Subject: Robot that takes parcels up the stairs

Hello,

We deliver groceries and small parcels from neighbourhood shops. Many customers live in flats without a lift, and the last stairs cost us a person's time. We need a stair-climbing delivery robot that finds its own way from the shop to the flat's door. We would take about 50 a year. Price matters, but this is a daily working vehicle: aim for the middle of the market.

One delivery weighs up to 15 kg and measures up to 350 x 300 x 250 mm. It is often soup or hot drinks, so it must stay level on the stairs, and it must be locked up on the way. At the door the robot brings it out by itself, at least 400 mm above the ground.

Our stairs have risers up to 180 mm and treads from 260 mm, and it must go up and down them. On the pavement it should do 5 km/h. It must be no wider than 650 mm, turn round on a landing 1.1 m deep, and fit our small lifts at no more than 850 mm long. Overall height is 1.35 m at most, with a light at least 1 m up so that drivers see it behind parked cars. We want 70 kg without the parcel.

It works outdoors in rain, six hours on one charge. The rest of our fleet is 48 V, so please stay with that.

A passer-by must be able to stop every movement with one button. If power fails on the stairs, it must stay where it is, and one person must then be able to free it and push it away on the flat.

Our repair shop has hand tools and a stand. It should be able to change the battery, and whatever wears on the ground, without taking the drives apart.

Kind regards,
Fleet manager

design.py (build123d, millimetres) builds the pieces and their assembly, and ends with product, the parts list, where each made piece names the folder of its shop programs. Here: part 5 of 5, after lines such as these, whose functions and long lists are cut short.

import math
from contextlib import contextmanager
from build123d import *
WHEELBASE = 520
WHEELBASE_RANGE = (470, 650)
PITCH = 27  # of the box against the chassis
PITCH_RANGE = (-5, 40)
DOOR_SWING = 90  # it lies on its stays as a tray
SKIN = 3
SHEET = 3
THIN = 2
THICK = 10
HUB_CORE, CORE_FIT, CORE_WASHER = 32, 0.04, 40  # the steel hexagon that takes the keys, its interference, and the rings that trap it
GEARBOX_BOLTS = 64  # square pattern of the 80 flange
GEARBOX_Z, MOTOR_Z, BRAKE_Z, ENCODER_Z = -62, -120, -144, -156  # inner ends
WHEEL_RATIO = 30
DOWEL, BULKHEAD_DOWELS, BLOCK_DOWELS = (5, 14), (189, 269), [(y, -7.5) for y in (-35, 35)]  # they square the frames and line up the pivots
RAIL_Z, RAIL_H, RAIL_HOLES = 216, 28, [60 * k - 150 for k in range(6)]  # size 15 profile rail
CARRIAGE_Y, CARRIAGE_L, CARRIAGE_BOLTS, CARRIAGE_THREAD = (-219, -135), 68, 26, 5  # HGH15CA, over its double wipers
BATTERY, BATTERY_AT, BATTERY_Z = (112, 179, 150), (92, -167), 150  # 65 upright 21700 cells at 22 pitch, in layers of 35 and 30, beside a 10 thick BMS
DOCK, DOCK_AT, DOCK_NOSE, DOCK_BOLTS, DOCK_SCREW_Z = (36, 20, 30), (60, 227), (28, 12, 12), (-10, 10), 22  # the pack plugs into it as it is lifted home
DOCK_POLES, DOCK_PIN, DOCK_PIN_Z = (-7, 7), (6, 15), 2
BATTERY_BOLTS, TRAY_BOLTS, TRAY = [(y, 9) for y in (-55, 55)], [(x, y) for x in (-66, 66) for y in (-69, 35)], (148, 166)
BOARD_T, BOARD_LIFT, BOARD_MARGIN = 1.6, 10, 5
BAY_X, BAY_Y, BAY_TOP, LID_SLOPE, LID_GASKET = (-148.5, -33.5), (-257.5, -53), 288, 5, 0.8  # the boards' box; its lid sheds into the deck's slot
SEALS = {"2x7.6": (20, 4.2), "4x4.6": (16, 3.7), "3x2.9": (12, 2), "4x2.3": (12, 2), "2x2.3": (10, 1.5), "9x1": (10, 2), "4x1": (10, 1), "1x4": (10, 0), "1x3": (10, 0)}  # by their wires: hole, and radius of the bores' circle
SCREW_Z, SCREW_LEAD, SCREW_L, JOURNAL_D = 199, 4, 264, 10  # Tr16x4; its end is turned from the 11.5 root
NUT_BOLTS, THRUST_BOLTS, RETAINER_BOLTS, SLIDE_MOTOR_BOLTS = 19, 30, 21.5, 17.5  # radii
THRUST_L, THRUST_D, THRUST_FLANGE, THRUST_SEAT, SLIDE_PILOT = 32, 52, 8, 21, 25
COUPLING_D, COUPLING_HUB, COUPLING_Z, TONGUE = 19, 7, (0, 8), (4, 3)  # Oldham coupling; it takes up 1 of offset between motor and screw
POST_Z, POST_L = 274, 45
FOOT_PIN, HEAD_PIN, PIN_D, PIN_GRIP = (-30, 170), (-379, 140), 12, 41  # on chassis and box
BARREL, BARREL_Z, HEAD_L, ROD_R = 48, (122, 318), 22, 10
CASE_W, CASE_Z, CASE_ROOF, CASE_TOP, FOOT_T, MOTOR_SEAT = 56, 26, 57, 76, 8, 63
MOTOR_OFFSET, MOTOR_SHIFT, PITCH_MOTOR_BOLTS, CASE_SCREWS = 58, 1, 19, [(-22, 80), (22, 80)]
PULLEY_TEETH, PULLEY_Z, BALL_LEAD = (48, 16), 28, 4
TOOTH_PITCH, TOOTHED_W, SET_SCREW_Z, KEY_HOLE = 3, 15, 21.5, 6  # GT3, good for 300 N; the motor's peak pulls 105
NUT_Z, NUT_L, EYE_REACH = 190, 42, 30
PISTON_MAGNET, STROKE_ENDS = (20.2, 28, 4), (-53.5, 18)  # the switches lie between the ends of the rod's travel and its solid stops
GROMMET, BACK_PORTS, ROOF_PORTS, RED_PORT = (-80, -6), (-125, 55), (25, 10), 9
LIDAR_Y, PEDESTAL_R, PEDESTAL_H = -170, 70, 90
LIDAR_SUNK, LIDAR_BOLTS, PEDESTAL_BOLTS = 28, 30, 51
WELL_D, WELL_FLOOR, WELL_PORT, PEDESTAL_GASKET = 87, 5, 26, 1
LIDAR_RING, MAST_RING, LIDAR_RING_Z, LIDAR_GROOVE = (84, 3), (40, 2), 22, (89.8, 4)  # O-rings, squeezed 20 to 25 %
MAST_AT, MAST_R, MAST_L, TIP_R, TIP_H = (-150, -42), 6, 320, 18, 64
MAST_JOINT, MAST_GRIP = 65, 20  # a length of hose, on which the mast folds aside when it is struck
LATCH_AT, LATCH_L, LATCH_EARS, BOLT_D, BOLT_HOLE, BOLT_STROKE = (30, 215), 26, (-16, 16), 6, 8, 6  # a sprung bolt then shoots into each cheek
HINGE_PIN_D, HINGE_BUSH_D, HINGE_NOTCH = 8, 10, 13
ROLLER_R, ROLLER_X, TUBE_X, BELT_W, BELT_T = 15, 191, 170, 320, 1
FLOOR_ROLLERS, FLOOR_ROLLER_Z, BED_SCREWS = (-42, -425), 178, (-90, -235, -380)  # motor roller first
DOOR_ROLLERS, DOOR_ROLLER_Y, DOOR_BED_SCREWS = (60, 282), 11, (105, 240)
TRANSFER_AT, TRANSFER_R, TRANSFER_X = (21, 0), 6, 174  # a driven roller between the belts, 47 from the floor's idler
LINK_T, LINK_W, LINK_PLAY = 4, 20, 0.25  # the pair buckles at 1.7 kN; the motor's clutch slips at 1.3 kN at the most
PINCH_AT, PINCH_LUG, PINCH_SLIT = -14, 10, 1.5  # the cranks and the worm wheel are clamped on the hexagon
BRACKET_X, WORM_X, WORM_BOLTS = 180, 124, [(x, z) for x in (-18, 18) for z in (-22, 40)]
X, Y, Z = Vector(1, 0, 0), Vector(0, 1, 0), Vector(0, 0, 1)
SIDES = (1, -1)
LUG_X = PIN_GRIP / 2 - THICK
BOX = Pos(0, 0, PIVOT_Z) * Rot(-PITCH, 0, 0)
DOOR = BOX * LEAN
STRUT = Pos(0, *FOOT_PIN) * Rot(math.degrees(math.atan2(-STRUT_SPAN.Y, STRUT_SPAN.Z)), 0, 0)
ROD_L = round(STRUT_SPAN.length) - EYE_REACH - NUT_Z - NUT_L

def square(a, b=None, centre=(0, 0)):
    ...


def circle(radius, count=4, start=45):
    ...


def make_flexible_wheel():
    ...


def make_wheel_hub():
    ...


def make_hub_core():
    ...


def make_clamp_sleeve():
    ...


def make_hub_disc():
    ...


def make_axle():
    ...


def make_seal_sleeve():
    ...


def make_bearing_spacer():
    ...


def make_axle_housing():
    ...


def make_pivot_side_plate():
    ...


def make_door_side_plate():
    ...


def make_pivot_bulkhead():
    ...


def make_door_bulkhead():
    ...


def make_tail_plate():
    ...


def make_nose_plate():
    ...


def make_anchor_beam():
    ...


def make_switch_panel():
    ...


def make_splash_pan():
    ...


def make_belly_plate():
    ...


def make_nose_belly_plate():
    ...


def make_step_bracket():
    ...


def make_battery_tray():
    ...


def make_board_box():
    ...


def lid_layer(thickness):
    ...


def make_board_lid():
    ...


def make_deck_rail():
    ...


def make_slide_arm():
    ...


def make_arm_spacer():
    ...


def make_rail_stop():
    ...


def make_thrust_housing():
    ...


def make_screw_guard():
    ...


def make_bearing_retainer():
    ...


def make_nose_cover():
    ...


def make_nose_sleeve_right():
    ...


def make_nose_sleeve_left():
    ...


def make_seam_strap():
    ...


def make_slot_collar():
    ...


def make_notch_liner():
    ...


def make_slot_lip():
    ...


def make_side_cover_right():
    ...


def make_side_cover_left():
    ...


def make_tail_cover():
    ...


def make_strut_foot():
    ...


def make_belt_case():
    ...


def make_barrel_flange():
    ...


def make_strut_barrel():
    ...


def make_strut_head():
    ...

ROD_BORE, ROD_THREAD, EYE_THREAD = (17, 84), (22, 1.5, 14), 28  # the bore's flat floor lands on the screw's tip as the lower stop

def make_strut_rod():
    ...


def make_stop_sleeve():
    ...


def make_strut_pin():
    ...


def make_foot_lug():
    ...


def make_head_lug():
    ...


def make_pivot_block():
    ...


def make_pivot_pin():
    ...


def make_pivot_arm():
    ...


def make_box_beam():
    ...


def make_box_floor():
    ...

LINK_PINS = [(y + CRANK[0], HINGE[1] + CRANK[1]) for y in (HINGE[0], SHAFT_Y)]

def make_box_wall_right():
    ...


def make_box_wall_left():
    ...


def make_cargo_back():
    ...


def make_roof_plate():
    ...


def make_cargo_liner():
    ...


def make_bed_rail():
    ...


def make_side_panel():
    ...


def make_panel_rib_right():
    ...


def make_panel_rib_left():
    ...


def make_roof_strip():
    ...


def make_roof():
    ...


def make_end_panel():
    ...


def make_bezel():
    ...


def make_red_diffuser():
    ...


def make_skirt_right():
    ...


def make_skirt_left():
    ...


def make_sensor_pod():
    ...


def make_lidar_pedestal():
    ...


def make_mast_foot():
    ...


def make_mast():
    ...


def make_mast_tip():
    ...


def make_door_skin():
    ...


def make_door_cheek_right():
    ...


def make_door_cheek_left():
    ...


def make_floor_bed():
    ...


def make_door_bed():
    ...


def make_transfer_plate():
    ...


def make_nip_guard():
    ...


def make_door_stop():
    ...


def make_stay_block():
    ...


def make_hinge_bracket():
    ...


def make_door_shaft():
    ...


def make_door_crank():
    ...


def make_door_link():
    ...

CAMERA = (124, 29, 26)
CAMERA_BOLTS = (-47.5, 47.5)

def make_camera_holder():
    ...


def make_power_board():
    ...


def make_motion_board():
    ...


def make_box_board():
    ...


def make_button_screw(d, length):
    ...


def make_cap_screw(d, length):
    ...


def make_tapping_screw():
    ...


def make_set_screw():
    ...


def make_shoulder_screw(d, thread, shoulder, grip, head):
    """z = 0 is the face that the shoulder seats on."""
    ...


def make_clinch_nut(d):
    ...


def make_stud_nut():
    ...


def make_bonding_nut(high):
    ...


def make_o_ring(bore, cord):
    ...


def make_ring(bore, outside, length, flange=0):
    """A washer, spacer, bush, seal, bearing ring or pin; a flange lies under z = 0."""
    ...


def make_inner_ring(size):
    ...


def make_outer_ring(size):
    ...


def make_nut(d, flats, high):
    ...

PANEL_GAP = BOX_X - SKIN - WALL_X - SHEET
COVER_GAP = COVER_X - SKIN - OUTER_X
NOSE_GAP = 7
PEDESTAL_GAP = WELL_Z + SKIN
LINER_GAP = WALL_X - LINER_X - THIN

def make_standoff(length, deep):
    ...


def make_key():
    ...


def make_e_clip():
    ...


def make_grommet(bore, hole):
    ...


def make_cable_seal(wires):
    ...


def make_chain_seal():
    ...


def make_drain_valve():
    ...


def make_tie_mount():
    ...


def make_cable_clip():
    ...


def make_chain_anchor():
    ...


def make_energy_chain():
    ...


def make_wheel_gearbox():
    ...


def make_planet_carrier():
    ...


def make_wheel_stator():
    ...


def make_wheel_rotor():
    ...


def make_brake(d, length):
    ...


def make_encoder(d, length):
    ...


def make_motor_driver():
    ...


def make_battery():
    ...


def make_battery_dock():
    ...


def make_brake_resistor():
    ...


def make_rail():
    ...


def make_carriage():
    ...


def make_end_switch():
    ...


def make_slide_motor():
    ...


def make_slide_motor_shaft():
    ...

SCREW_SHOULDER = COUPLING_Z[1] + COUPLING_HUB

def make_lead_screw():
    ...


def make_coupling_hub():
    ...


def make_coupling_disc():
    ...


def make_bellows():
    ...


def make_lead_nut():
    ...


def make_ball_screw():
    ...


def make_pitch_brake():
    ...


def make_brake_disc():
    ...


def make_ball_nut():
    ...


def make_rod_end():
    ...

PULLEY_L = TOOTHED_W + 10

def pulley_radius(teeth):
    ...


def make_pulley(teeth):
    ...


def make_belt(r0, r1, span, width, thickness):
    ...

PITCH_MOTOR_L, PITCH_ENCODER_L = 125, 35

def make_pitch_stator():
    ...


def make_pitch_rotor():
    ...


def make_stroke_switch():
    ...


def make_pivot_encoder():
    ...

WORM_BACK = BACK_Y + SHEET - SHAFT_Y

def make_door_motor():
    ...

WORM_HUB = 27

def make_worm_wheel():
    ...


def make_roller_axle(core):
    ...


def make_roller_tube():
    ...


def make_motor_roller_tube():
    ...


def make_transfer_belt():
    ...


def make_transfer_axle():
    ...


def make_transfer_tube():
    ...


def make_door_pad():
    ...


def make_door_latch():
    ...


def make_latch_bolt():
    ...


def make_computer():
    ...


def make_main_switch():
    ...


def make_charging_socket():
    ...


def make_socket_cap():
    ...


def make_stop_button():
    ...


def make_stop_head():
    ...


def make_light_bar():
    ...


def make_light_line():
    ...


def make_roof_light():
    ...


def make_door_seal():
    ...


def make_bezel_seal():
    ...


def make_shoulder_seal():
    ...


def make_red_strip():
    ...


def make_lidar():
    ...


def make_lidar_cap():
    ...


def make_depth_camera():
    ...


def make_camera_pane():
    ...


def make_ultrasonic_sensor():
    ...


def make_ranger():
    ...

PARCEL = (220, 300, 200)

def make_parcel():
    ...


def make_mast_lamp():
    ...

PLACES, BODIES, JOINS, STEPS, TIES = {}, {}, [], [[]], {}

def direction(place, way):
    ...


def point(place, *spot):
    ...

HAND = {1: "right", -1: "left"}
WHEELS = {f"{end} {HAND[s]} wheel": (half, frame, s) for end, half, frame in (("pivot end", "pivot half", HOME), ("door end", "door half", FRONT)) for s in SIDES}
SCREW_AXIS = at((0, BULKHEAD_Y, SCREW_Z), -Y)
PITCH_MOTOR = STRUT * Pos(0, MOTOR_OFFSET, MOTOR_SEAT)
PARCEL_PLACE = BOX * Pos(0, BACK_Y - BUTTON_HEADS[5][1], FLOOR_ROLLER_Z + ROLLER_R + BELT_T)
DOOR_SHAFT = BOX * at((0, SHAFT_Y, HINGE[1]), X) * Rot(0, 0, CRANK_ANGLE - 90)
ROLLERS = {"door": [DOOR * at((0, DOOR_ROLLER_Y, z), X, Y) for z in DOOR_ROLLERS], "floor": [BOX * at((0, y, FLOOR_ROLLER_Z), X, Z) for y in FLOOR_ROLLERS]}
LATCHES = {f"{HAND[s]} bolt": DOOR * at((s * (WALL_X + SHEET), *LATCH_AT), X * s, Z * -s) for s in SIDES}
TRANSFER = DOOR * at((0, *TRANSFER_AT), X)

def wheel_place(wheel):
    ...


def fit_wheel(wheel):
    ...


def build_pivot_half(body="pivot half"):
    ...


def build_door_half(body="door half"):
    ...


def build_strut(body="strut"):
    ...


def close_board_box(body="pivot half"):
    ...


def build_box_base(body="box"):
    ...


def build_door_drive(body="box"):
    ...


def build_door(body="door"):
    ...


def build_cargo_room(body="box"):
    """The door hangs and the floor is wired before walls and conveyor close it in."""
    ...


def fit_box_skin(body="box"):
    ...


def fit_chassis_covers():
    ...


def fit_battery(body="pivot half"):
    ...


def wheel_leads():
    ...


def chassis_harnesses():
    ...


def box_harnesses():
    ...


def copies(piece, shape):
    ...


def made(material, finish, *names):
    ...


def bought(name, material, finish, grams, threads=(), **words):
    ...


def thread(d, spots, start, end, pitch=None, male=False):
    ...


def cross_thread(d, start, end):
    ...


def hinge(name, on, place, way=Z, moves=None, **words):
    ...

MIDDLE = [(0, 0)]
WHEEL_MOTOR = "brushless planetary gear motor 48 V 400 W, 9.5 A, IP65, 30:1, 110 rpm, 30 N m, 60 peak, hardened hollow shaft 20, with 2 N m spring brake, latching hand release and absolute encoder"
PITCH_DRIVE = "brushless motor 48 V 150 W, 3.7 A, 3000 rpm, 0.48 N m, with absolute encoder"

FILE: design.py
SCREW_BRAKE = "sealed spring brake 48 V, 2 N m, NEMA 23 flanges, hexagon bore 14, with a hand release that springs back"
SLIDE_DRIVE = "brushless planetary gear motor 42 mm, 48 V 60 W, 1.5 A, 7:1, 450 rpm, 1.1 N m, with absolute encoder"
DOOR_DRIVE = "worm gear motor 24 V 25 W, 500:1, 5 rpm, 12 N m, self-locking, with 50 N m slip clutch, clamping hex bore 12, Hall encoder and end switches"
SHOT_BOLT = "solenoid shot bolt 24 V 6 W, stroke 6, 4 N, locked by its own spring, 500 N across the bolt"
MOTOR_ROLLER = "crowned motor roller 30 x 340 with two guide flanges and a round-belt groove, 24 V 20 W, planetary 50:1, 64 rpm, 2 N m"
ENERGY_CHAIN = "energy chain 17 x 23, radius 42, with end brackets"
IDLER = "crowned conveyor roller 30 x 340 on sealed bearings"
SEAM_SEAL = "T-section seam seal 10 x 1.5 with a 1 fin"
TRANSFER_ROLLER = "knurled miniature conveyor roller 12 x 346 with a round-belt groove, on sealed bearings"
RAIL = "profile rail 15, 332 long, and carriage HGH15CA with double wipers, 68 long, chromium plated, 11.4 kN"
LEAD_SCREW = "stainless lead screw Tr16x4 with bronze flange nut, end turned to 10 and M10 x 1"
BALL_SCREW = "ball screw 16 x 4 with threaded nut, end machined"
DOCK_UNIT = "sealed blind-mate socket, 2 poles, 60 V 75 A, with potted 16 mm2 leads"
LIDAR_UNIT = "3D lidar, 32 channels, 24 V 18 W"
STOP_UNIT = "sealed one-piece emergency stop switch with socket, 22 mm, 2 NC, 24 V 3 A"

if __name__ == "__main__":
    build_pivot_half()
    build_door_half()
    build_strut()
    close_board_box()
    build_box_base()
    build_door_drive()
    build_door()
    build_cargo_room()
    fit_box_skin()
    fit_battery()
    fit_chassis_covers()
    for name in WHEELS:
        fit_wheel(name)

    assembly = Compound(children=[
        *copies("Flexible wheel", make_flexible_wheel()),  # Flexible wheel
        *copies("Wheel hub", make_wheel_hub()),  # Wheel hub
        *copies("Hub core", make_hub_core()),  # Hub core
        *copies("Hub disc", make_hub_disc()),  # Hub disc
        *copies("Axle", make_axle()),  # Axle
        *copies("Seal sleeve", make_seal_sleeve()),  # Seal sleeve
        *copies("Bearing spacer", make_bearing_spacer()),  # Bearing spacer
        *copies("Axle housing", make_axle_housing()),  # Axle housing
        *copies("Pivot side plate", make_pivot_side_plate()),  # Pivot side plate
        *copies("Door side plate", make_door_side_plate()),  # Door side plate
        *copies("Pivot bulkhead", make_pivot_bulkhead()),  # Pivot bulkhead
        *copies("Door bulkhead", make_door_bulkhead()),  # Door bulkhead
        *copies("Tail plate", make_tail_plate()),  # Tail plate
        *copies("Nose plate", make_nose_plate()),  # Nose plate
        *copies("Anchor beam", make_anchor_beam()),  # Anchor beam
        *copies("Switch panel", make_switch_panel()),  # Switch panel
        *copies("Splash pan", make_splash_pan()),  # Splash pan
        *copies("Belly plate", make_belly_plate()),  # Belly plate
        *copies("Nose belly plate", make_nose_belly_plate()),  # Nose belly plate
        *copies("Battery tray", make_battery_tray()),  # Battery tray
        *copies("Deck rail", make_deck_rail()),  # Deck rail
        *copies("Board box", make_board_box()),  # Board box
        *copies("Board lid", make_board_lid()),  # Board lid
        *copies("Slide arm", make_slide_arm()),  # Slide arm
        *copies("Arm spacer", make_arm_spacer()),  # Arm spacer
        *copies("Rail stop", make_rail_stop()),  # Rail stop
        *copies("Clamp sleeve", make_clamp_sleeve()),  # Clamp sleeve
        *copies("Stop sleeve", make_stop_sleeve()),  # Stop sleeve
        *copies("Thrust housing", make_thrust_housing()),  # Thrust housing
        *copies("Bearing retainer", make_bearing_retainer()),  # Bearing retainer
        *copies("Screw guard", make_screw_guard()),  # Screw guard
        *copies("Nose cover", make_nose_cover()),  # Nose cover
        *copies("Nose sleeve right", make_nose_sleeve_right()),  # Nose sleeve right
        *copies("Nose sleeve left", make_nose_sleeve_left()),  # Nose sleeve left
        *copies("Seam strap", make_seam_strap()),  # Seam strap
        *copies("Slot collar", make_slot_collar()),  # Slot collar
        *copies("Notch liner", make_notch_liner()),  # Notch liner
        *copies("Slot lip", make_slot_lip()),  # Slot lip
        *copies("Side cover right", make_side_cover_right()),  # Side cover right
        *copies("Side cover left", make_side_cover_left()),  # Side cover left
        *copies("Tail cover", make_tail_cover()),  # Tail cover
        *copies("Strut foot", make_strut_foot()),  # Strut foot
        *copies("Belt case", make_belt_case()),  # Belt case
        *copies("Barrel flange", make_barrel_flange()),  # Barrel flange
        *copies("Strut barrel", make_strut_barrel()),  # Strut barrel
        *copies("Strut head", make_strut_head()),  # Strut head
        *copies("Strut rod", make_strut_rod()),  # Strut rod
        *copies("Strut pin", make_strut_pin()),  # Strut pin
        *copies("Foot lug", make_foot_lug()),  # Foot lug
        *copies("Head lug", make_head_lug()),  # Head lug
        *copies("Pivot block", make_pivot_block()),  # Pivot block
        *copies("Pivot pin", make_pivot_pin()),  # Pivot pin
        *copies("Pivot arm", make_pivot_arm()),  # Pivot arm
        *copies("Box beam", make_box_beam()),  # Box beam
        *copies("Box floor", make_box_floor()),  # Box floor
        *copies("Box wall right", make_box_wall_right()),  # Box wall right
        *copies("Box wall left", make_box_wall_left()),  # Box wall left
        *copies("Cargo back", make_cargo_back()),  # Cargo back
        *copies("Roof plate", make_roof_plate()),  # Roof plate
        *copies("Cargo liner", make_cargo_liner()),  # Cargo liner
        *copies("Side panel", make_side_panel()),  # Side panel
        *copies("Panel rib right", make_panel_rib_right()),  # Panel rib right
        *copies("Panel rib left", make_panel_rib_left()),  # Panel rib left
        *copies("Roof strip", make_roof_strip()),  # Roof strip
        *copies("Roof", make_roof()),  # Roof
        *copies("End panel", make_end_panel()),  # End panel
        *copies("Bezel", make_bezel()),  # Bezel
        *copies("Red diffuser", make_red_diffuser()),  # Red diffuser
        *copies("Skirt right", make_skirt_right()),  # Skirt right
        *copies("Skirt left", make_skirt_left()),  # Skirt left
        *copies("Sensor pod", make_sensor_pod()),  # Sensor pod
        *copies("Lidar pedestal", make_lidar_pedestal()),  # Lidar pedestal

        *copies("Mast foot", make_mast_foot()),  # Mast foot
        *copies("Mast", make_mast()),  # Mast
        *copies("Mast tip", make_mast_tip()),  # Mast tip
        *copies("Door skin", make_door_skin()),  # Door skin
        *copies("Door cheek right", make_door_cheek_right()),  # Door cheek right
        *copies("Door cheek left", make_door_cheek_left()),  # Door cheek left
        *copies("Floor bed", make_floor_bed()),  # Floor bed
        *copies("Door bed", make_door_bed()),  # Door bed
        *copies("Bed rail", make_bed_rail()),  # Bed rail
        *copies("Transfer plate", make_transfer_plate()),  # Transfer plate
        *copies("Nip guard", make_nip_guard()),  # Nip guard
        *copies("Door stop", make_door_stop()),  # Door stop
        *copies("Stay block", make_stay_block()),  # Stay block
        *copies("Step bracket", make_step_bracket()),  # Step bracket
        *copies("Hinge bracket", make_hinge_bracket()),  # Hinge bracket
        *copies("Door shaft", make_door_shaft()),  # Door shaft
        *copies("Door crank", make_door_crank()),  # Door crank
        *copies("Door link", make_door_link()),  # Door link
        *copies("Camera holder", make_camera_holder()),  # Camera holder
        *copies("Power board", make_power_board()),  # Power board
        *copies("Motion board", make_motion_board()),  # Motion board
        *copies("Box board", make_box_board()),  # Box board
        *copies("Screw M3x6", make_button_screw(3, 6)),  # Screw M3x6
        *copies("Screw M3x8", make_button_screw(3, 8)),  # Screw M3x8
        *copies("Screw M3x10", make_button_screw(3, 10)),  # Screw M3x10
        *copies("Screw M4x8", make_button_screw(4, 8)),  # Screw M4x8
        *copies("Screw M4x10", make_button_screw(4, 10)),  # Screw M4x10
        *copies("Screw M4x12", make_button_screw(4, 12)),  # Screw M4x12
        *copies("Screw M4x16", make_button_screw(4, 16)),  # Screw M4x16
        *copies("Screw M4x18", make_button_screw(4, 18)),  # Screw M4x18
        *copies("Screw M4x20", make_button_screw(4, 20)),  # Screw M4x20
        *copies("Screw M4x40", make_button_screw(4, 40)),  # Screw M4x40
        *copies("Screw M5x10", make_button_screw(5, 10)),  # Screw M5x10
        *copies("Screw M5x12", make_button_screw(5, 12)),  # Screw M5x12
        *copies("Screw M5x16", make_button_screw(5, 16)),  # Screw M5x16
        *copies("Screw M5x45", make_button_screw(5, 45)),  # Screw M5x45
        *copies("Screw M6x20", make_button_screw(6, 20)),  # Screw M6x20
        *copies("Screw M6x25", make_button_screw(6, 25)),  # Screw M6x25
        *copies("Screw M6x45", make_button_screw(6, 45)),  # Screw M6x45
        *copies("Screw M8x16", make_button_screw(8, 16)),  # Screw M8x16
        *copies("Screw M8x20", make_button_screw(8, 20)),  # Screw M8x20
        *copies("Cap screw M4x20", make_cap_screw(4, 20)),  # Cap screw M4x20
        *copies("Cap screw M4x35", make_cap_screw(4, 35)),  # Cap screw M4x35
        *copies("Cap screw M4x100", make_cap_screw(4, 100)),  # Cap screw M4x100
        *copies("Cap screw M5x20", make_cap_screw(5, 20)),  # Cap screw M5x20
        *copies("Cap screw M5x30", make_cap_screw(5, 30)),  # Cap screw M5x30
        *copies("Tapping screw 2.9x9.5", make_tapping_screw()),  # Tapping screw 2.9x9.5
        *copies("Set screw M4x5", make_set_screw()),  # Set screw M4x5
        *copies("Stud nut", make_stud_nut()),  # Stud nut
        *copies("Clinch nut M3", make_clinch_nut(3)),  # Clinch nut M3
        *copies("Clinch nut M4", make_clinch_nut(4)),  # Clinch nut M4
        *copies("Pedestal gasket", make_ring(2 * PEDESTAL_R - 4 * SKIN, 2 * PEDESTAL_R, PEDESTAL_GASKET)),  # Pedestal gasket
        *copies("Lidar O-ring", make_o_ring(*LIDAR_RING)),  # Lidar O-ring
        *copies("Mast O-ring", make_o_ring(*MAST_RING)),  # Mast O-ring
        *copies("Rod nut", make_nut(12, 18, 6)),  # Rod nut
        *copies("E-clip", make_e_clip()),  # E-clip
        *copies("Dowel", make_ring(0, *DOWEL)),  # Dowel
        *copies("Pedestal standoff", make_standoff(PEDESTAL_GAP, 10)),  # Pedestal standoff
        *copies("Clip standoff", make_standoff(POST_L, 10)),  # Clip standoff
        *copies("Magnet", make_ring(0, 6, 3)),  # Magnet
        *copies("Bearing 6204 inner", make_inner_ring("6204")),  # Bearing 6204 inner
        *copies("Bearing 6204 outer", make_outer_ring("6204")),  # Bearing 6204 outer
        *copies("Bearing 6004 inner", make_inner_ring("6004")),  # Bearing 6004 inner
        *copies("Bearing 6004 outer", make_outer_ring("6004")),  # Bearing 6004 outer
        *copies("Bearing 6300 inner", make_inner_ring("6300")),  # Bearing 6300 inner
        *copies("Bearing 6300 outer", make_outer_ring("6300")),  # Bearing 6300 outer
        *copies("Bearing 3201 inner", make_inner_ring("3201")),  # Bearing 3201 inner
        *copies("Bearing 3201 outer", make_outer_ring("3201")),  # Bearing 3201 outer
        *copies("Washer 8", make_ring(8.4, 28, 2)),  # Washer 8
        *copies("Hub washer", make_ring(8.4, CORE_WASHER, 2)),  # Hub washer
        *copies("Key", make_key()),  # Key
        *copies("Shaft seal", make_ring(25, 42, 7)),  # Shaft seal
        *copies("Lock nut M10", make_nut(JOURNAL_D, 14, 5)),  # Lock nut M10
        *copies("Lock nut M12", make_nut(12, 17, 6)),  # Lock nut M12
        *copies("Panel nut", make_nut(22, 27, 5)),  # Panel nut
        *copies("Link screw", make_shoulder_screw(6, 9, 8, LINK_T, 1.5)),  # Link screw
        *copies("Link stud", make_shoulder_screw(4, LINK_T, 6, SHEET, 1)),  # Link stud
        *copies("Hinge pin", make_shoulder_screw(6, THICK, HINGE_PIN_D, SHEET + 1, 2.5)),  # Hinge pin
        *copies("Bezel nut", make_bonding_nut(4)),  # Bezel nut
        *copies("Liner nut", make_bonding_nut(LINER_GAP)),  # Liner nut
        *copies("Piston magnet", make_ring(*PISTON_MAGNET)),  # Piston magnet
        *copies("Mast joint", make_ring(2 * MAST_R, 20, MAST_JOINT)),  # Mast joint
        *copies("Camera pane", make_camera_pane()),  # Camera pane
        *copies("Socket cap", make_socket_cap()),  # Socket cap
        *copies("Blanking plug", make_ring(0, KEY_HOLE + 0.5, 2.5, KEY_HOLE + 3)),  # Blanking plug
        *copies("Board spacer", make_nut(3, 5.5, BOARD_LIFT)),  # Board spacer
        *copies("Panel standoff", make_standoff(PANEL_GAP, 10)),  # Panel standoff
        *copies("Cover spacer", make_standoff(COVER_GAP, 7)),  # Cover spacer
        *copies("Nose standoff", make_standoff(NOSE_GAP, 5.5)),  # Nose standoff
        *copies("Foot bush", make_ring(PIN_D, 14, 2 * LUG_X - 1)),  # Foot bush
        *copies("Guide bush", make_ring(2 * ROD_R + 0.02, 23, 15)),  # Guide bush
        *copies("Rod wiper", make_ring(2 * ROD_R, 28, 5)),  # Rod wiper
        *copies("Shaft bush", make_ring(10, 12, 6, 18)),  # Shaft bush
        *copies("Hinge bush", make_ring(HINGE_PIN_D, HINGE_BUSH_D, SHEET, 13)),  # Hinge bush
        *copies("Grommet", make_grommet(16, 20)),  # Grommet
        *copies("Cable seal 2x7.6", make_cable_seal("2x7.6")),  # Cable seal 2x7.6
        *copies("Cable seal 4x4.6", make_cable_seal("4x4.6")),  # Cable seal 4x4.6
        *copies("Cable seal 3x2.9", make_cable_seal("3x2.9")),  # Cable seal 3x2.9
        *copies("Cable seal 4x2.3", make_cable_seal("4x2.3")),  # Cable seal 4x2.3
        *copies("Cable seal 2x2.3", make_cable_seal("2x2.3")),  # Cable seal 2x2.3
        *copies("Cable seal 9x1", make_cable_seal("9x1")),  # Cable seal 9x1
        *copies("Cable seal 4x1", make_cable_seal("4x1")),  # Cable seal 4x1
        *copies("Cable seal 1x4", make_cable_seal("1x4")),  # Cable seal 1x4
        *copies("Cable seal 1x3", make_cable_seal("1x3")),  # Cable seal 1x3
        *copies("Chain seal", make_chain_seal()),  # Chain seal
        *copies("Drain valve", make_drain_valve()),  # Drain valve
        *copies("Cable clip", make_cable_clip()),  # Cable clip
        *copies("Chain anchor", make_chain_anchor()),  # Chain anchor
        *copies("Energy chain", make_energy_chain()),  # Energy chain
        *copies("Cable bush", make_ring(7.5, ROOF_PORTS[1], SKIN + THIN, 13)),  # Cable bush
        *copies("Door seal", make_door_seal()),  # Door seal
        *copies("Bezel seal", make_bezel_seal()),  # Bezel seal
        *copies("Shoulder seal", make_shoulder_seal()),  # Shoulder seal
        *copies("Door pad", make_door_pad()),  # Door pad
        *copies("Lid gasket", lid_layer(LID_GASKET)),  # Lid gasket
        *copies("Parcel", make_parcel()),  # Parcel
        *copies("Tie mount", make_tie_mount()),  # Tie mount
        *copies("Wheel gearbox", make_wheel_gearbox()),  # Wheel gearbox
        *copies("Planet carrier", make_planet_carrier()),  # Planet carrier
        *copies("Wheel stator", make_wheel_stator()),  # Wheel stator
        *copies("Wheel rotor", make_wheel_rotor()),  # Wheel rotor
        *copies("Wheel brake", make_brake(76, MOTOR_Z - BRAKE_Z)),  # Wheel brake
        *copies("Wheel encoder", make_encoder(44, BRAKE_Z - ENCODER_Z)),  # Wheel encoder
        *copies("Motor driver", make_motor_driver()),  # Motor driver
        *copies("Battery", make_battery()),  # Battery
        *copies("Battery dock", make_battery_dock()),  # Battery dock
        *copies("Dock contact", make_ring(0, *DOCK_PIN)),  # Dock contact
        *copies("Brake resistor", make_brake_resistor()),  # Brake resistor
        *copies("Rail", make_rail()),  # Rail
        *copies("Carriage", make_carriage()),  # Carriage
        *copies("End switch", make_end_switch()),  # End switch
        *copies("Slide motor", make_slide_motor()),  # Slide motor
        *copies("Slide motor shaft", make_slide_motor_shaft()),  # Slide motor shaft
        *copies("Lead screw", make_lead_screw()),  # Lead screw
        *copies("Lead nut", make_lead_nut()),  # Lead nut
        *copies("Coupling hub", make_coupling_hub()),  # Coupling hub
        *copies("Coupling disc", make_coupling_disc()),  # Coupling disc
        *copies("Bellows", make_bellows()),  # Bellows
        *copies("Ball screw", make_ball_screw()),  # Ball screw
        *copies("Ball nut", make_ball_nut()),  # Ball nut
        *copies("Rod end", make_rod_end()),  # Rod end
        *copies("Large pulley", make_pulley(PULLEY_TEETH[0])),  # Large pulley
        *copies("Small pulley", make_pulley(PULLEY_TEETH[1])),  # Small pulley
        *copies("Toothed belt", make_belt(*map(pulley_radius, PULLEY_TEETH), MOTOR_OFFSET, TOOTHED_W, 1.2)),  # Toothed belt
        *copies("Pitch stator", make_pitch_stator()),  # Pitch stator
        *copies("Pitch rotor", make_pitch_rotor()),  # Pitch rotor
        *copies("Pitch brake", make_pitch_brake()),  # Pitch brake
        *copies("Brake disc", make_brake_disc()),  # Brake disc
        *copies("Pitch encoder", make_encoder(56, PITCH_ENCODER_L)),  # Pitch encoder
        *copies("Stroke switch", make_stroke_switch()),  # Stroke switch
        *copies("Pivot encoder", make_pivot_encoder()),  # Pivot encoder
        *copies("Door motor", make_door_motor()),  # Door motor
        *copies("Worm wheel", make_worm_wheel()),  # Worm wheel
        *copies("Door latch", make_door_latch()),  # Door latch
        *copies("Latch bolt", make_latch_bolt()),  # Latch bolt
        *copies("Motor roller axle", make_roller_axle(25)),  # Motor roller axle
        *copies("Motor roller tube", make_motor_roller_tube()),  # Motor roller tube
        *copies("Idler axle", make_roller_axle(15)),  # Idler axle
        *copies("Idler tube", make_roller_tube()),  # Idler tube
        *copies("Floor belt", make_belt(ROLLER_R, ROLLER_R, FLOOR_ROLLERS[0] - FLOOR_ROLLERS[1], BELT_W, BELT_T)),  # Floor belt
        *copies("Door belt", make_belt(ROLLER_R, ROLLER_R, DOOR_ROLLERS[1] - DOOR_ROLLERS[0], BELT_W, BELT_T)),  # Door belt
        *copies("Transfer axle", make_transfer_axle()),  # Transfer axle
        *copies("Transfer tube", make_transfer_tube()),  # Transfer tube
        *copies("Transfer belt", make_transfer_belt()),  # Transfer belt
        *copies("Computer", make_computer()),  # Computer
        *copies("Main switch", make_main_switch()),  # Main switch
        *copies("Charging socket", make_charging_socket()),  # Charging socket
        *copies("Stop button", make_stop_button()),  # Stop button
        *copies("Stop head", make_stop_head()),  # Stop head
        *copies("Light bar", make_light_bar()),  # Light bar
        *copies("Light line", make_light_line()),  # Light line
        *copies("Roof light", make_roof_light()),  # Roof light
        *copies("Red strip", make_red_strip()),  # Red strip
        *copies("Mast lamp", make_mast_lamp()),  # Mast lamp
        *copies("Lidar", make_lidar()),  # Lidar
        *copies("Lidar cap", make_lidar_cap()),  # Lidar cap
        *copies("Depth camera", make_depth_camera()),  # Depth camera
        *copies("Ultrasonic sensor", make_ultrasonic_sensor()),  # Ultrasonic sensor
        *copies("Step sensor", make_ranger()),  # Step sensor
        *copies("Deck sensor", make_ranger()),  # Deck sensor
    ])

    pieces = {
        **made("rubber NR", "black rubber", "Flexible wheel"),
        **made("aluminium 6061-T6", "#232326 anodised", "Wheel hub", "Axle housing", "Pivot side plate", "Door side plate", "Pivot bulkhead", "Door bulkhead", "Tail plate", "Nose plate",
               "Anchor beam", "Slide arm", "Arm spacer", "Thrust housing", "Foot lug", "Head lug", "Pivot block", "Pivot arm", "Box beam", "Hinge bracket", "Bed rail", "Door stop", "Stay block"),
        **made("aluminium 6061-T6", "black paint", "Hub disc"),
        **made("alloy steel 42CrMo4", "blackened steel", "Axle", "Hub core"),
        **made("stainless steel 303", "stainless steel", "Seal sleeve", "Strut rod", "Strut pin", "Pivot pin", "Door shaft"),
        **made("aluminium 5052-H32", "#232326 anodised", "Belly plate", "Nose belly plate", "Battery tray", "Deck rail", "Switch panel", "Bearing retainer", "Box wall right", "Box wall left",
               "Cargo back", "Roof plate", "Floor bed", "Door bed", "Transfer plate"),
        **made("mild steel S235", "zinc steel", "Rail stop"),
        **made("aluminium 6061-T6", "aluminium", "Clamp sleeve", "Bearing spacer", "Stop sleeve", "Strut foot", "Belt case", "Barrel flange", "Strut head", "Mast foot"),
        **made("ASA", "white plastic", "Nose cover", "Nose sleeve right", "Nose sleeve left", "Seam strap", "Slot lip", "Side cover right", "Side cover left", "Tail cover", "Side panel", "Panel rib right", "Panel rib left", "Roof strip", "Roof",
               "End panel", "Bezel", "Door skin", "Nip guard"),
        **made("PA12", "white plastic", "Notch liner", "Slot collar", "Skirt right", "Skirt left", "Sensor pod", "Camera holder"),
        **made("aluminium 6061-T6", "white paint", "Lidar pedestal"),
        **made("aluminium 6063-T6", "aluminium", "Strut barrel"),
        **made("aluminium 5052-H32", "white paint", "Box floor"),
        **made("ABS", "black plastic", "Cargo liner", "Splash pan", "Screw guard", "Board lid"),
        **made("PA12", "black plastic", "Board box", "Step bracket"),
        **made("PC", "#ff8f8f plastic", "Red diffuser"),
        **made("aluminium 6063-T6", "white paint", "Mast"),
        **made("resin", "white plastic", "Mast tip"),
        **made("stainless steel 304", "stainless steel", "Door cheek right", "Door cheek left", "Door crank", "Door link"),
        **made("FR4", "green", "Power board", "Motion board", "Box board"),
        **{name: {"bought": f"{standard} {name.split()[-1]}", "finish": "stainless steel"} for kind, standard in (("Screw", "ISO7380"), ("Cap screw", "ISO4762")) for name in PLACES if name.startswith(kind + " M")},
        "Tapping screw 2.9x9.5": {"bought": "TAPPING 2.9x9.5"},
        "Set screw M4x5": {"bought": "ISO4026 M4x5"},
        "Stud nut": {"bought": "ISO10511 M4"},
        "Clinch nut M3": {"bought": "CLINCH M3"},
        "Clinch nut M4": {"bought": "CLINCH M4"},
        "Lidar O-ring": {"bought": "ORING 84x3"},
        "Mast O-ring": {"bought": "ORING 40x2"},
        "Rod nut": {"bought": "ISO4035 M12"},
        "E-clip": {"bought": "DIN6799 9"},
        "Dowel": {"bought": "ISO2338 5x14"},
        "Magnet": {"bought": "MAGNET 6x3"},
        "Bearing 6204 inner": {"bought": "BEARING 6204"},
        "Bearing 6204 outer": {"bought": "BEARING 6204"},
        "Bearing 6004 inner": {"bought": "BEARING 6004"},
        "Bearing 6004 outer": {"bought": "BEARING 6004"},
        "Bearing 6300 inner": bought("sealed deep groove ball bearing 6300, 10 x 35 x 11, 3.4 kN static", "bearing steel", "steel", 14),
        "Bearing 6300 outer": bought("sealed deep groove ball bearing 6300, 10 x 35 x 11, 3.4 kN static", "bearing steel", "steel", 39),
        "Bearing 3201 inner": bought("double-row angular contact ball bearing 3201", "bearing steel", "steel", 15),
        "Bearing 3201 outer": bought("double-row angular contact ball bearing 3201", "bearing steel", "steel", 40),
        "Washer 8": bought("large washer 8.4 x 28 x 2", "stainless steel", "stainless steel", 9),
        "Hub washer": bought("large washer 8.4 x 40 x 2", "stainless steel", "stainless steel", 19),
        "Key": bought("parallel key DIN 6885 A 6 x 6 x 22", "steel", "steel", 5),
        "Shaft seal": bought("shaft seal 25 x 42 x 7", "rubber NBR", "black rubber", 12),
        "Lock nut M10": bought("bearing lock nut M10 x 1", "steel", "steel", 4, thread(JOURNAL_D, MIDDLE, 0, 5, 1)),
        "Lock nut M12": bought("bearing lock nut M12 x 1", "steel", "steel", 6, thread(12, MIDDLE, 0, 6, 1)),
        "Panel nut": bought("panel nut M22 x 1.5", "PA6", "black plastic", 3, thread(22, MIDDLE, 0, 5, 1.5)),
        "Link screw": bought("hardened low-head shoulder screw 8 x 4.5, M6", "steel", "blackened steel", 5, thread(6, MIDDLE, 0, -9, male=True)),
        "Link stud": bought("hardened low-head shoulder screw 6 x 3.5, M4", "steel", "blackened steel", 2, thread(4, MIDDLE, 0, -LINK_T, male=True)),
        "Hinge pin": bought("low-head shoulder screw 8 x 4.5, M6 x 10", "stainless steel", "stainless steel", 6, thread(6, MIDDLE, 0, -THICK, male=True)),
        "Bezel nut": bought("bonding nut M4 on a 13 base", "steel", "zinc steel", 2, thread(4, MIDDLE, 0, 4)),
        "Liner nut": bought("bonding standoff M4 x 9 on a 13 base", "steel", "zinc steel", 3, thread(4, MIDDLE, 0, LINER_GAP)),
        "Piston magnet": bought("plastic-bonded ring magnet 28 x 20 x 4", "ferrite", "dark grey plastic", 4),
        "Mast joint": bought("reinforced silicone hose 12 x 20, 65 long", "silicone", "white rubber", 16),
        "Camera pane": bought("cover glass 112 x 26 x 1.1, round ends", "glass", "clear", 8),
        "Socket cap": bought("sealing cap for a 22 mm panel socket", "rubber EPDM", "black rubber", 2),
        "Blanking plug": bought("rubber blanking plug for a 6 hole", "rubber EPDM", "black rubber", 0.2),
        "Board spacer": bought("hexagon standoff M3 x 10", "brass", "nickel", 2, thread(3, MIDDLE, 0, BOARD_LIFT)),
        **{name: bought(f"hexagon standoff M4 x {length}, male and female", "aluminium", "aluminium", grams, thread(4, MIDDLE, 0, -6, male=True) + thread(4, MIDDLE, length, length - 10))
           for name, length, grams in (("Panel standoff", PANEL_GAP, 4), ("Clip standoff", POST_L, 5), ("Pedestal standoff", PEDESTAL_GAP, 7))},
        "Cover spacer": bought("hexagon standoff M4 x 10, male and female", "brass", "nickel", 3, thread(4, MIDDLE, 0, -6, male=True) + thread(4, MIDDLE, COVER_GAP, COVER_GAP - 7)),
        "Nose standoff": bought("hexagon standoff M4 x 7, male and female", "brass", "nickel", 2, thread(4, MIDDLE, 0, -6, male=True) + thread(4, MIDDLE, NOSE_GAP, NOSE_GAP - 5.5)),
        "Foot bush": bought("wrapped bush 12 x 14 x 20, PTFE lined", "bronze", "bronze", 6),
        "Guide bush": bought("wrapped bush 20 x 23 x 15, PTFE lined", "bronze", "bronze", 11),
        "Rod wiper": bought("rod wiper 20 x 28 x 5", "rubber NBR", "black rubber", 3),
        "Shaft bush": bought("flanged polymer bush 10 x 12 x 7", "acetal", "grey plastic", 1),
        "Hinge bush": bought("flanged wrapped bush 8 x 10 x 4, PTFE lined, 140 MPa", "bronze", "bronze", 1),
        "Grommet": bought("rubber grommet 16, for a 20 hole", "rubber EPDM", "black rubber", 2),
        **{f"Cable seal {wires}": bought(f"sealing grommet IP67 with a bore for each wire, {wires}, for a {hole} hole", "rubber EPDM", "black rubber", 1) for wires, (hole, _) in SEALS.items()},
        "Chain seal": bought("blank sealing grommet IP67, pierced for each of nine wires, for a 14 hole", "rubber EPDM", "black rubber", 1),
        "Lid gasket": bought("self-adhesive closed-cell EPDM foam sheet, 1 thick", "foam", "black rubber", 3),
        "Pedestal gasket": bought("self-adhesive closed-cell EPDM foam ring 128 x 140, 1.5 thick", "foam", "white rubber", 1),
        "Drain valve": bought("snap-in duckbill drain valve with a breathing membrane, for a 6 hole", "rubber EPDM", "black rubber", 0.5),
        "Cable clip": bought("cable clip 9.5, screwed", "PA6", "black plastic", 1),
        "Chain anchor": bought(ENERGY_CHAIN, "PA6", "black plastic", 3),
        "Energy chain": bought(ENERGY_CHAIN, "PA6", "black plastic", 45, flexible=True),
        "Cable bush": bought("push-in cable bush 7.5, for a 10 hole", "PA6", "black plastic", 1),
        "Door seal": bought("self-adhesive soft EPDM foam strip 3 x 6, 5 kPa", "foam", "light grey rubber", 2),
        "Door pad": bought("self-adhesive rubber pad 12 x 30 x 3", "rubber EPDM", "black rubber", 1),
        "Bezel seal": bought(SEAM_SEAL + ", 1210 long", "rubber EPDM", "light grey rubber", 24),
        "Shoulder seal": bought(SEAM_SEAL + ", 495 long", "rubber EPDM", "light grey rubber", 10),
        "Parcel": bought("cardboard parcel 220 x 300 x 200", "card", "#c8a06a card", 250, prop=True),
        "Tie mount": bought("adhesive cable tie mount 12 x 12", "PA6", "black plastic", 1),
        "Wheel gearbox": bought(WHEEL_MOTOR, "steel", "blackened steel", 650, thread(6, square(GEARBOX_BOLTS), 0, -14)),
        "Planet carrier": bought(WHEEL_MOTOR, "steel", "steel", 500),
        "Wheel stator": bought(WHEEL_MOTOR, "steel", "black paint", 850),
        "Wheel rotor": bought(WHEEL_MOTOR, "steel", "steel", 420),
        "Wheel brake": bought(WHEEL_MOTOR, "steel", "blackened steel", 330),
        "Wheel encoder": bought(WHEEL_MOTOR, "PBT", "black plastic", 30),
        "Motor driver": bought("potted two-channel brushless motor driver 48 V, 2 x 12 A, 25 A peak, IP67 with caps on spare sockets, with RS-485 encoder inputs, a 5 V sensor input, CAN, "
                               "and two isolated 24 V safe-torque-off inputs that also cut its brake outputs", "aluminium", "black paint", 300),
        "Battery": bought("sealed lithium-ion battery 46.8 V 25 Ah, 13S5P, with BMS protection, 50 A fuse, thermistor and blind-mate plug", "ABS V0", "dark grey plastic", 5600,
                          [hole for s in SIDES for p in BATTERY_BOLTS for hole in cross_thread(4, (s * BATTERY[0] / 2, *p), (s * (BATTERY[0] / 2 - 7), *p))]),
        "Battery dock": bought(DOCK_UNIT, "PBT", "black plastic", 37,
                               [hole for x in DOCK_BOLTS for hole in cross_thread(4, (x, -DOCK[1] / 2, DOCK_SCREW_Z), (x, 7 - DOCK[1] / 2, DOCK_SCREW_Z))]),
        "Dock contact": bought(DOCK_UNIT, "brass", "brass", 4),
        "Brake resistor": bought("sealed aluminium-housed resistor HS50, 10 ohm, 1 kJ pulse, with leads", "aluminium", "aluminium", 35),
        "Rail": bought(RAIL, "bearing steel", "chrome", 480),
        "Carriage": bought(RAIL, "bearing steel", "chrome", 180, thread(4, square(CARRIAGE_BOLTS), RAIL_H, RAIL_H - CARRIAGE_THREAD)),
        "End switch": bought("inductive proximity switch, flat, 2 mm range, 5 V", "PBT", "black plastic", 8, thread(3, [(0, 4), (0, 14)], 0, 6)),
        "Slide motor": bought(SLIDE_DRIVE, "steel", "black paint", 580, thread(4, circle(SLIDE_MOTOR_BOLTS, 4, 0), 0, -8)),
        "Slide motor shaft": bought(SLIDE_DRIVE, "steel", "steel", 8),
        "Lead screw": bought(LEAD_SCREW, "stainless steel", "stainless steel", 340, thread(JOURNAL_D, MIDDLE, SCREW_SHOULDER, THRUST_SEAT, 1, True)),
        "Lead nut": bought(LEAD_SCREW, "bronze", "bronze", 200),
        "Coupling hub": bought("Oldham coupling hub 19, D bore 8", "aluminium", "aluminium", 5, cross_thread(4, (COUPLING_D / 2, 0, -COUPLING_HUB / 2), (3, 0, -COUPLING_HUB / 2))),
        "Coupling disc": bought("Oldham coupling disc 19, 2.3 N m", "acetal", "black plastic", 3),
        "Bellows": bought("round bellows of coated fabric 55 x 70, 34 to 214 long, with cuff and flange", "fabric", "black fabric", 20),
        "Ball screw": bought(BALL_SCREW, "steel", "steel", 290, thread(12, MIDDLE, PULLEY_Z + PULLEY_L, CASE_TOP - 16, 1, True)),
        "Ball nut": bought(BALL_SCREW, "steel", "steel", 150, thread(ROD_THREAD[0], MIDDLE, NUT_L, NUT_L + 12, ROD_THREAD[1], True)),
        "Rod end": bought("rod eye M12 with 12 mm plain bearing", "steel", "zinc steel", 90, thread(12, MIDDLE, -16, -54, male=True)),
        "Large pulley": bought("timing pulley GT3, 48 teeth, 15 mm belt, D bore 8", "aluminium", "aluminium", 75, cross_thread(4, (8, 0, SET_SCREW_Z), (3, 0, SET_SCREW_Z))),
        "Small pulley": bought("timing pulley GT3, 16 teeth, 15 mm belt, D bore 8", "aluminium", "aluminium", 8, cross_thread(4, (8, 0, SET_SCREW_Z), (3, 0, SET_SCREW_Z))),
        "Toothed belt": bought("timing belt GT3, 216 long, 15 wide", "rubber CR", "black rubber", 9),
        "Pitch stator": bought(PITCH_DRIVE, "steel", "black paint", 850, thread(4, circle(PITCH_MOTOR_BOLTS), 0, 8)),
        "Pitch rotor": bought(PITCH_DRIVE, "steel", "steel", 300),
        "Pitch brake": bought(SCREW_BRAKE, "steel", "blackened steel", 440),
        "Brake disc": bought(SCREW_BRAKE, "steel", "steel", 60),
        "Pitch encoder": bought(PITCH_DRIVE, "PBT", "black plastic", 70),
        "Stroke switch": bought("magnetic cylinder switch 5 V", "PBT", "grey plastic", 4),
        "Pivot encoder": bought("absolute magnetic encoder 14 bit, 5 V", "aluminium", "black paint", 18),
        "Door motor": bought(DOOR_DRIVE, "steel", "zinc steel", 1100, [{"male": False, "d": 5, "pitch": 0.8, "from": [x, WORM_BACK, z], "to": [x, WORM_BACK + 9, z]} for x, z in WORM_BOLTS]),
        "Worm wheel": bought(DOOR_DRIVE, "bronze", "bronze", 380, cross_thread(5, *((-x, PINCH_AT, -WORM_HUB - THICK / 2) for x in (PINCH_SLIT / 2, PINCH_LUG)))),
        "Door latch": bought(SHOT_BOLT, "steel", "zinc steel", 55, thread(4, [(x, 0) for x in LATCH_EARS], 0, 6)),
        "Latch bolt": bought(SHOT_BOLT, "stainless steel", "stainless steel", 10),
        "Motor roller axle": bought(MOTOR_ROLLER, "steel", "steel", 420, thread(5, MIDDLE, ROLLER_X, ROLLER_X - 10) + thread(5, MIDDLE, -ROLLER_X, 10 - ROLLER_X)),
        "Motor roller tube": bought(MOTOR_ROLLER, "aluminium", "aluminium", 180),
        "Idler axle": bought(IDLER, "aluminium", "aluminium", 130, thread(5, MIDDLE, ROLLER_X, ROLLER_X - 10) + thread(5, MIDDLE, -ROLLER_X, 10 - ROLLER_X)),
        "Idler tube": bought(IDLER, "aluminium", "aluminium", 180),
        "Floor belt": bought("endless conveyor belt 320 x 860", "TPU", "white plastic", 300),
        "Door belt": bought("endless conveyor belt 320 x 538", "TPU", "white plastic", 185),
        "Transfer axle": bought(TRANSFER_ROLLER, "stainless steel", "stainless steel", 78, thread(3, MIDDLE, TRANSFER_X, TRANSFER_X - 8) + thread(3, MIDDLE, -TRANSFER_X, 8 - TRANSFER_X)),
        "Transfer tube": bought(TRANSFER_ROLLER, "stainless steel", "stainless steel", 100),
        "Transfer belt": bought("endless elastic round belt 2, 177 long, stretched 8 %", "TPU", "white plastic", 1),
        "Computer": bought("fanless navigation computer with LTE modem, 24 V 30 W", "aluminium", "dark grey paint", 950),
        "Main switch": bought("sealed key switch 22 mm, 60 V DC 5 A, key withdrawn in both positions, with potted leads", "zinc", "chrome", 45, thread(22, MIDDLE, 0, -14, 1.5, True)),
        "Charging socket": bought("circular panel socket 22 mm, 2 pins, 10 A, with potted leads", "zinc", "chrome", 25, thread(22, MIDDLE, 0, -14, 1.5, True)),
        "Stop button": bought(STOP_UNIT, "PA6", "grey plastic", 35, thread(22, MIDDLE, 0, -16, 1.5, True)),
        "Stop head": bought(STOP_UNIT, "PA6", "red plastic", 14),
        "Light bar": bought("LED light bar 24 V 3 W", "PC", "#cfe0ff plastic", 25),
        "Light line": bought("side-bending polyurethane LED strip 12 x 4, 24 V 5 W, with two sockets", "TPU", "#cfe0ff plastic", 29),
        "Roof light": bought("top-bending polyurethane LED strip 12 x 4, 24 V 4 W", "TPU", "#cfe0ff plastic", 27),
        "Red strip": bought("side-bending red polyurethane LED strip 24 V 10 W", "TPU", "red plastic", 25),
        "Mast lamp": bought("LED marker lamp 24 V 1 W", "PC", "white plastic", 4),
        "Lidar": bought(LIDAR_UNIT, "aluminium", "black plastic", 380, thread(3, circle(LIDAR_BOLTS), 0, 7)),
        "Lidar cap": bought(LIDAR_UNIT, "aluminium", "aluminium", 90),
        "Depth camera": bought("stereo depth camera, USB, 5 V 3 W", "aluminium", "black plastic", 110, thread(4, [(x, 0) for x in CAMERA_BOLTS], -CAMERA[2], 6 - CAMERA[2])),
        "Ultrasonic sensor": bought("waterproof ultrasonic sensor 5 V", "ABS", "black plastic", 14),
        "Step sensor": bought("time-of-flight distance sensor 5 V, IP67, with M8 socket", "ABS", "dark grey plastic", 12),
        "Deck sensor": bought("time-of-flight distance sensor 5 V with pulse-width output", "ABS", "dark grey plastic", 8),
    }
    pieces["Strut rod"]["threads"] = thread(ROD_THREAD[0], MIDDLE, 0, ROD_THREAD[2], ROD_THREAD[1]) + thread(12, MIDDLE, ROD_L, ROD_L - EYE_THREAD)
    slide_range = [length - WHEELBASE for length in WHEELBASE_RANGE]
    carried = round(4 * math.tau * (ROLLER_R + BELT_T / 2))  # by four turns of the rollers
    pitch_range = [angle - PITCH for angle in PITCH_RANGE]
    unlocked = dict.fromkeys(LATCHES, BOLT_STROKE)

    product = {
        "name": "MOBINN stair-climbing delivery robot",
        "yearly": 50,
        "pieces": pieces,
        "bodies": BODIES,
        "joins": JOINS,
        "joints": [
            {"name": "wheelbase", "type": "slide", "on": "pivot half", "moves": "door half", "at": [0, CARRIAGE_Y[0], RAIL_Z], "axis": [0, -1, 0], "range": slide_range},
            hinge("lead screw", "pivot half", SCREW_AXIS),
            *(hinge(wheel + part, half, wheel_place(wheel), Z * -s) for wheel, (half, _, s) in WHEELS.items() for part in ("", " rotor")),
            hinge("pitch", "pivot half", BOX, -X, "box", range=pitch_range),
            hinge("strut", "pivot half", STRUT, -X),
            {"name": "rod", "type": "slide", "on": "strut", "moves": "rod", "at": point(STRUT, 0, 0, BARREL_Z[1]), "axis": direction(STRUT, Z)},
            hinge("ball screw", "strut", STRUT * Pos(0, 0, CASE_TOP)),
            hinge("pitch rotor", "strut", PITCH_MOTOR),
            hinge("door", "box", DOOR, X, range=[0, DOOR_SWING], after=unlocked),
            *({"name": bolt, "type": "slide", "on": "box", "moves": bolt, "at": point(place, 0, 0, 0), "axis": direction(place, Z), "range": [0, BOLT_STROKE]} for bolt, place in LATCHES.items()),
            hinge("crank", "box", DOOR_SHAFT),
            *(hinge(f"{HAND[s]} link", "crank", BOX * Pos(s * (ROLLER_X + SHEET + 1), *LINK_PINS[1]), X) for s in SIDES),
            *(hinge(f"{name} {part}", "box" if name == "floor" else name, place) for name in ROLLERS for part, place in zip(("belt", "idler"), ROLLERS[name])),
            hinge("transfer roller", "door", TRANSFER),
            {"name": "parcel", "type": "slide", "on": "box", "moves": "parcel", "at": point(PARCEL_PLACE, 0, -PARCEL[1] / 2, 0), "axis": direction(BOX, -Y), "range": [0, 800], "loose": True, "after": {**unlocked, "door": DOOR_SWING}},
        ],
        "stops": [{"joint": "wheelbase", "at": slide_range[0], "between": ["Rail stop-1", "Carriage-1"]}, {"joint": "wheelbase", "at": slide_range[1], "between": ["Rail stop-3", "Carriage-2"]},
                  {"joint": "door", "at": 0, "between": ["Door cheek right-1", "Door pad-1"]}, {"joint": "door", "at": DOOR_SWING, "between": ["Door link-1", "Stay block-1"]},
                  *({"joint": bolt, "at": end, "between": [f"Latch bolt-{k}", f"Door latch-{k}"]} for k, bolt in enumerate(LATCHES, 1) for end in (0, BOLT_STROKE))],
        "slings": [["Bellows-1", "door half", "pivot half"]],
        "loops": [
            {"between": ["rod", "box"], "at": point(BOX, 0, *HEAD_PIN), "axis": [1, 0, 0]},
            *({"between": [f"{HAND[s]} link", "door"], "at": point(BOX, s * (ROLLER_X + SHEET + 1), *LINK_PINS[0]), "axis": [1, 0, 0]} for s in SIDES),
        ],

        "couples": [
            *({"follows": wheel + " rotor", "drive": wheel, "ratio": WHEEL_RATIO, "between": [f"Wheel rotor-{k}", f"Planet carrier-{k}"], "unit": True} for k, wheel in enumerate(WHEELS, 1)),
            {"follows": "lead screw", "drive": "wheelbase", "ratio": -360 / SCREW_LEAD, "between": ["Lead screw-1", "Lead nut-1"], "unit": True},
            {"follows": "ball screw", "drive": "rod", "ratio": -360 / BALL_LEAD, "between": ["Ball screw-1", "Ball nut-1"], "unit": True},
            {"follows": "pitch rotor", "drive": "ball screw", "between": ["Small pulley-1", "Large pulley-1"], "belt": "Toothed belt-1"},
            *({"follows": f"{name} idler", "drive": f"{name} belt", "between": [f"Idler tube-{k}", f"Motor roller tube-{k}"], "belt": f"{name.capitalize()} belt-1"} for k, name in enumerate(ROLLERS, 1)),
            {"follows": "transfer roller", "drive": "door belt", "between": ["Transfer tube-1", "Motor roller tube-1"], "belt": "Transfer belt-1"},
        ],
        "drives": [
            *({"joint": wheel, "by": [f"Wheel stator-{k}", f"Wheel rotor-{k}"], "rated": 30, "peak": 60, "speed": 660, "brake": True} for k, wheel in enumerate(WHEELS, 1)),
            {"joint": "wheelbase", "by": ["Slide motor-1", "Slide motor shaft-1"], "rated": 600, "peak": 1000, "speed": 30},
            {"joint": "pitch", "by": ["Pitch stator-1", "Pitch rotor-1"], "rated": 120, "peak": 200, "speed": 15, "brake": True},  # 1.9 kN on a lever of 65 at the least
            {"joint": "door", "by": ["Door motor-1", "Worm wheel-1"], "rated": 12, "peak": 17, "speed": 30},  # the board's 2.1 A limit: 57 N at the door's edge; the stays take a parcel's 45 N m
            *({"joint": bolt, "by": [f"Door latch-{k}", f"Latch bolt-{k}"], "rated": 4, "peak": 4, "speed": 100} for k, bolt in enumerate(LATCHES, 1)),
            *({"joint": f"{name} belt", "by": [f"Motor roller axle-{k}", f"Motor roller tube-{k}"], "rated": 2, "peak": 3, "speed": 380} for k, name in enumerate(ROLLERS, 1)),
        ],
        "tools": [{"on": "Floor bed-1", "at": point(BOX, 0, sum(FLOOR_ROLLERS) / 2, FLOOR_ROLLER_Z + 100), "payload_kg": 15}],
        "carries": [{"on": ["Floor bed-1"], "newtons": 150}],
        "rolls": {"along": [0, 1, 0], "wheels": [[wheel, f"Flexible wheel-{k}"] for k, wheel in enumerate(WHEELS, 1)]},
        "harnesses": [*wheel_leads(), *chassis_harnesses(), *box_harnesses()],
        "order": STEPS[0],
        "show": [
            {"move": {"roll": 400, "wheelbase": slide_range[1], "pitch": pitch_range[1]}, "seconds": 2},
            {"move": {"roll": 700, "wheelbase": slide_range[0], "pitch": -PITCH}, "seconds": 2.5},
            {"move": unlocked, "seconds": 0.2},
            {"move": {"door": DOOR_SWING}, "seconds": 1.5},
            {"move": {"floor belt": 1440, "door belt": 1440, "parcel": carried}, "seconds": 2, "steady": True},
        ],
        "spec": {"grams": 70000, "volts": 48, "run_hours": 6, "loads": [{"joint": "door", "newton_metres": 45}]},
    }
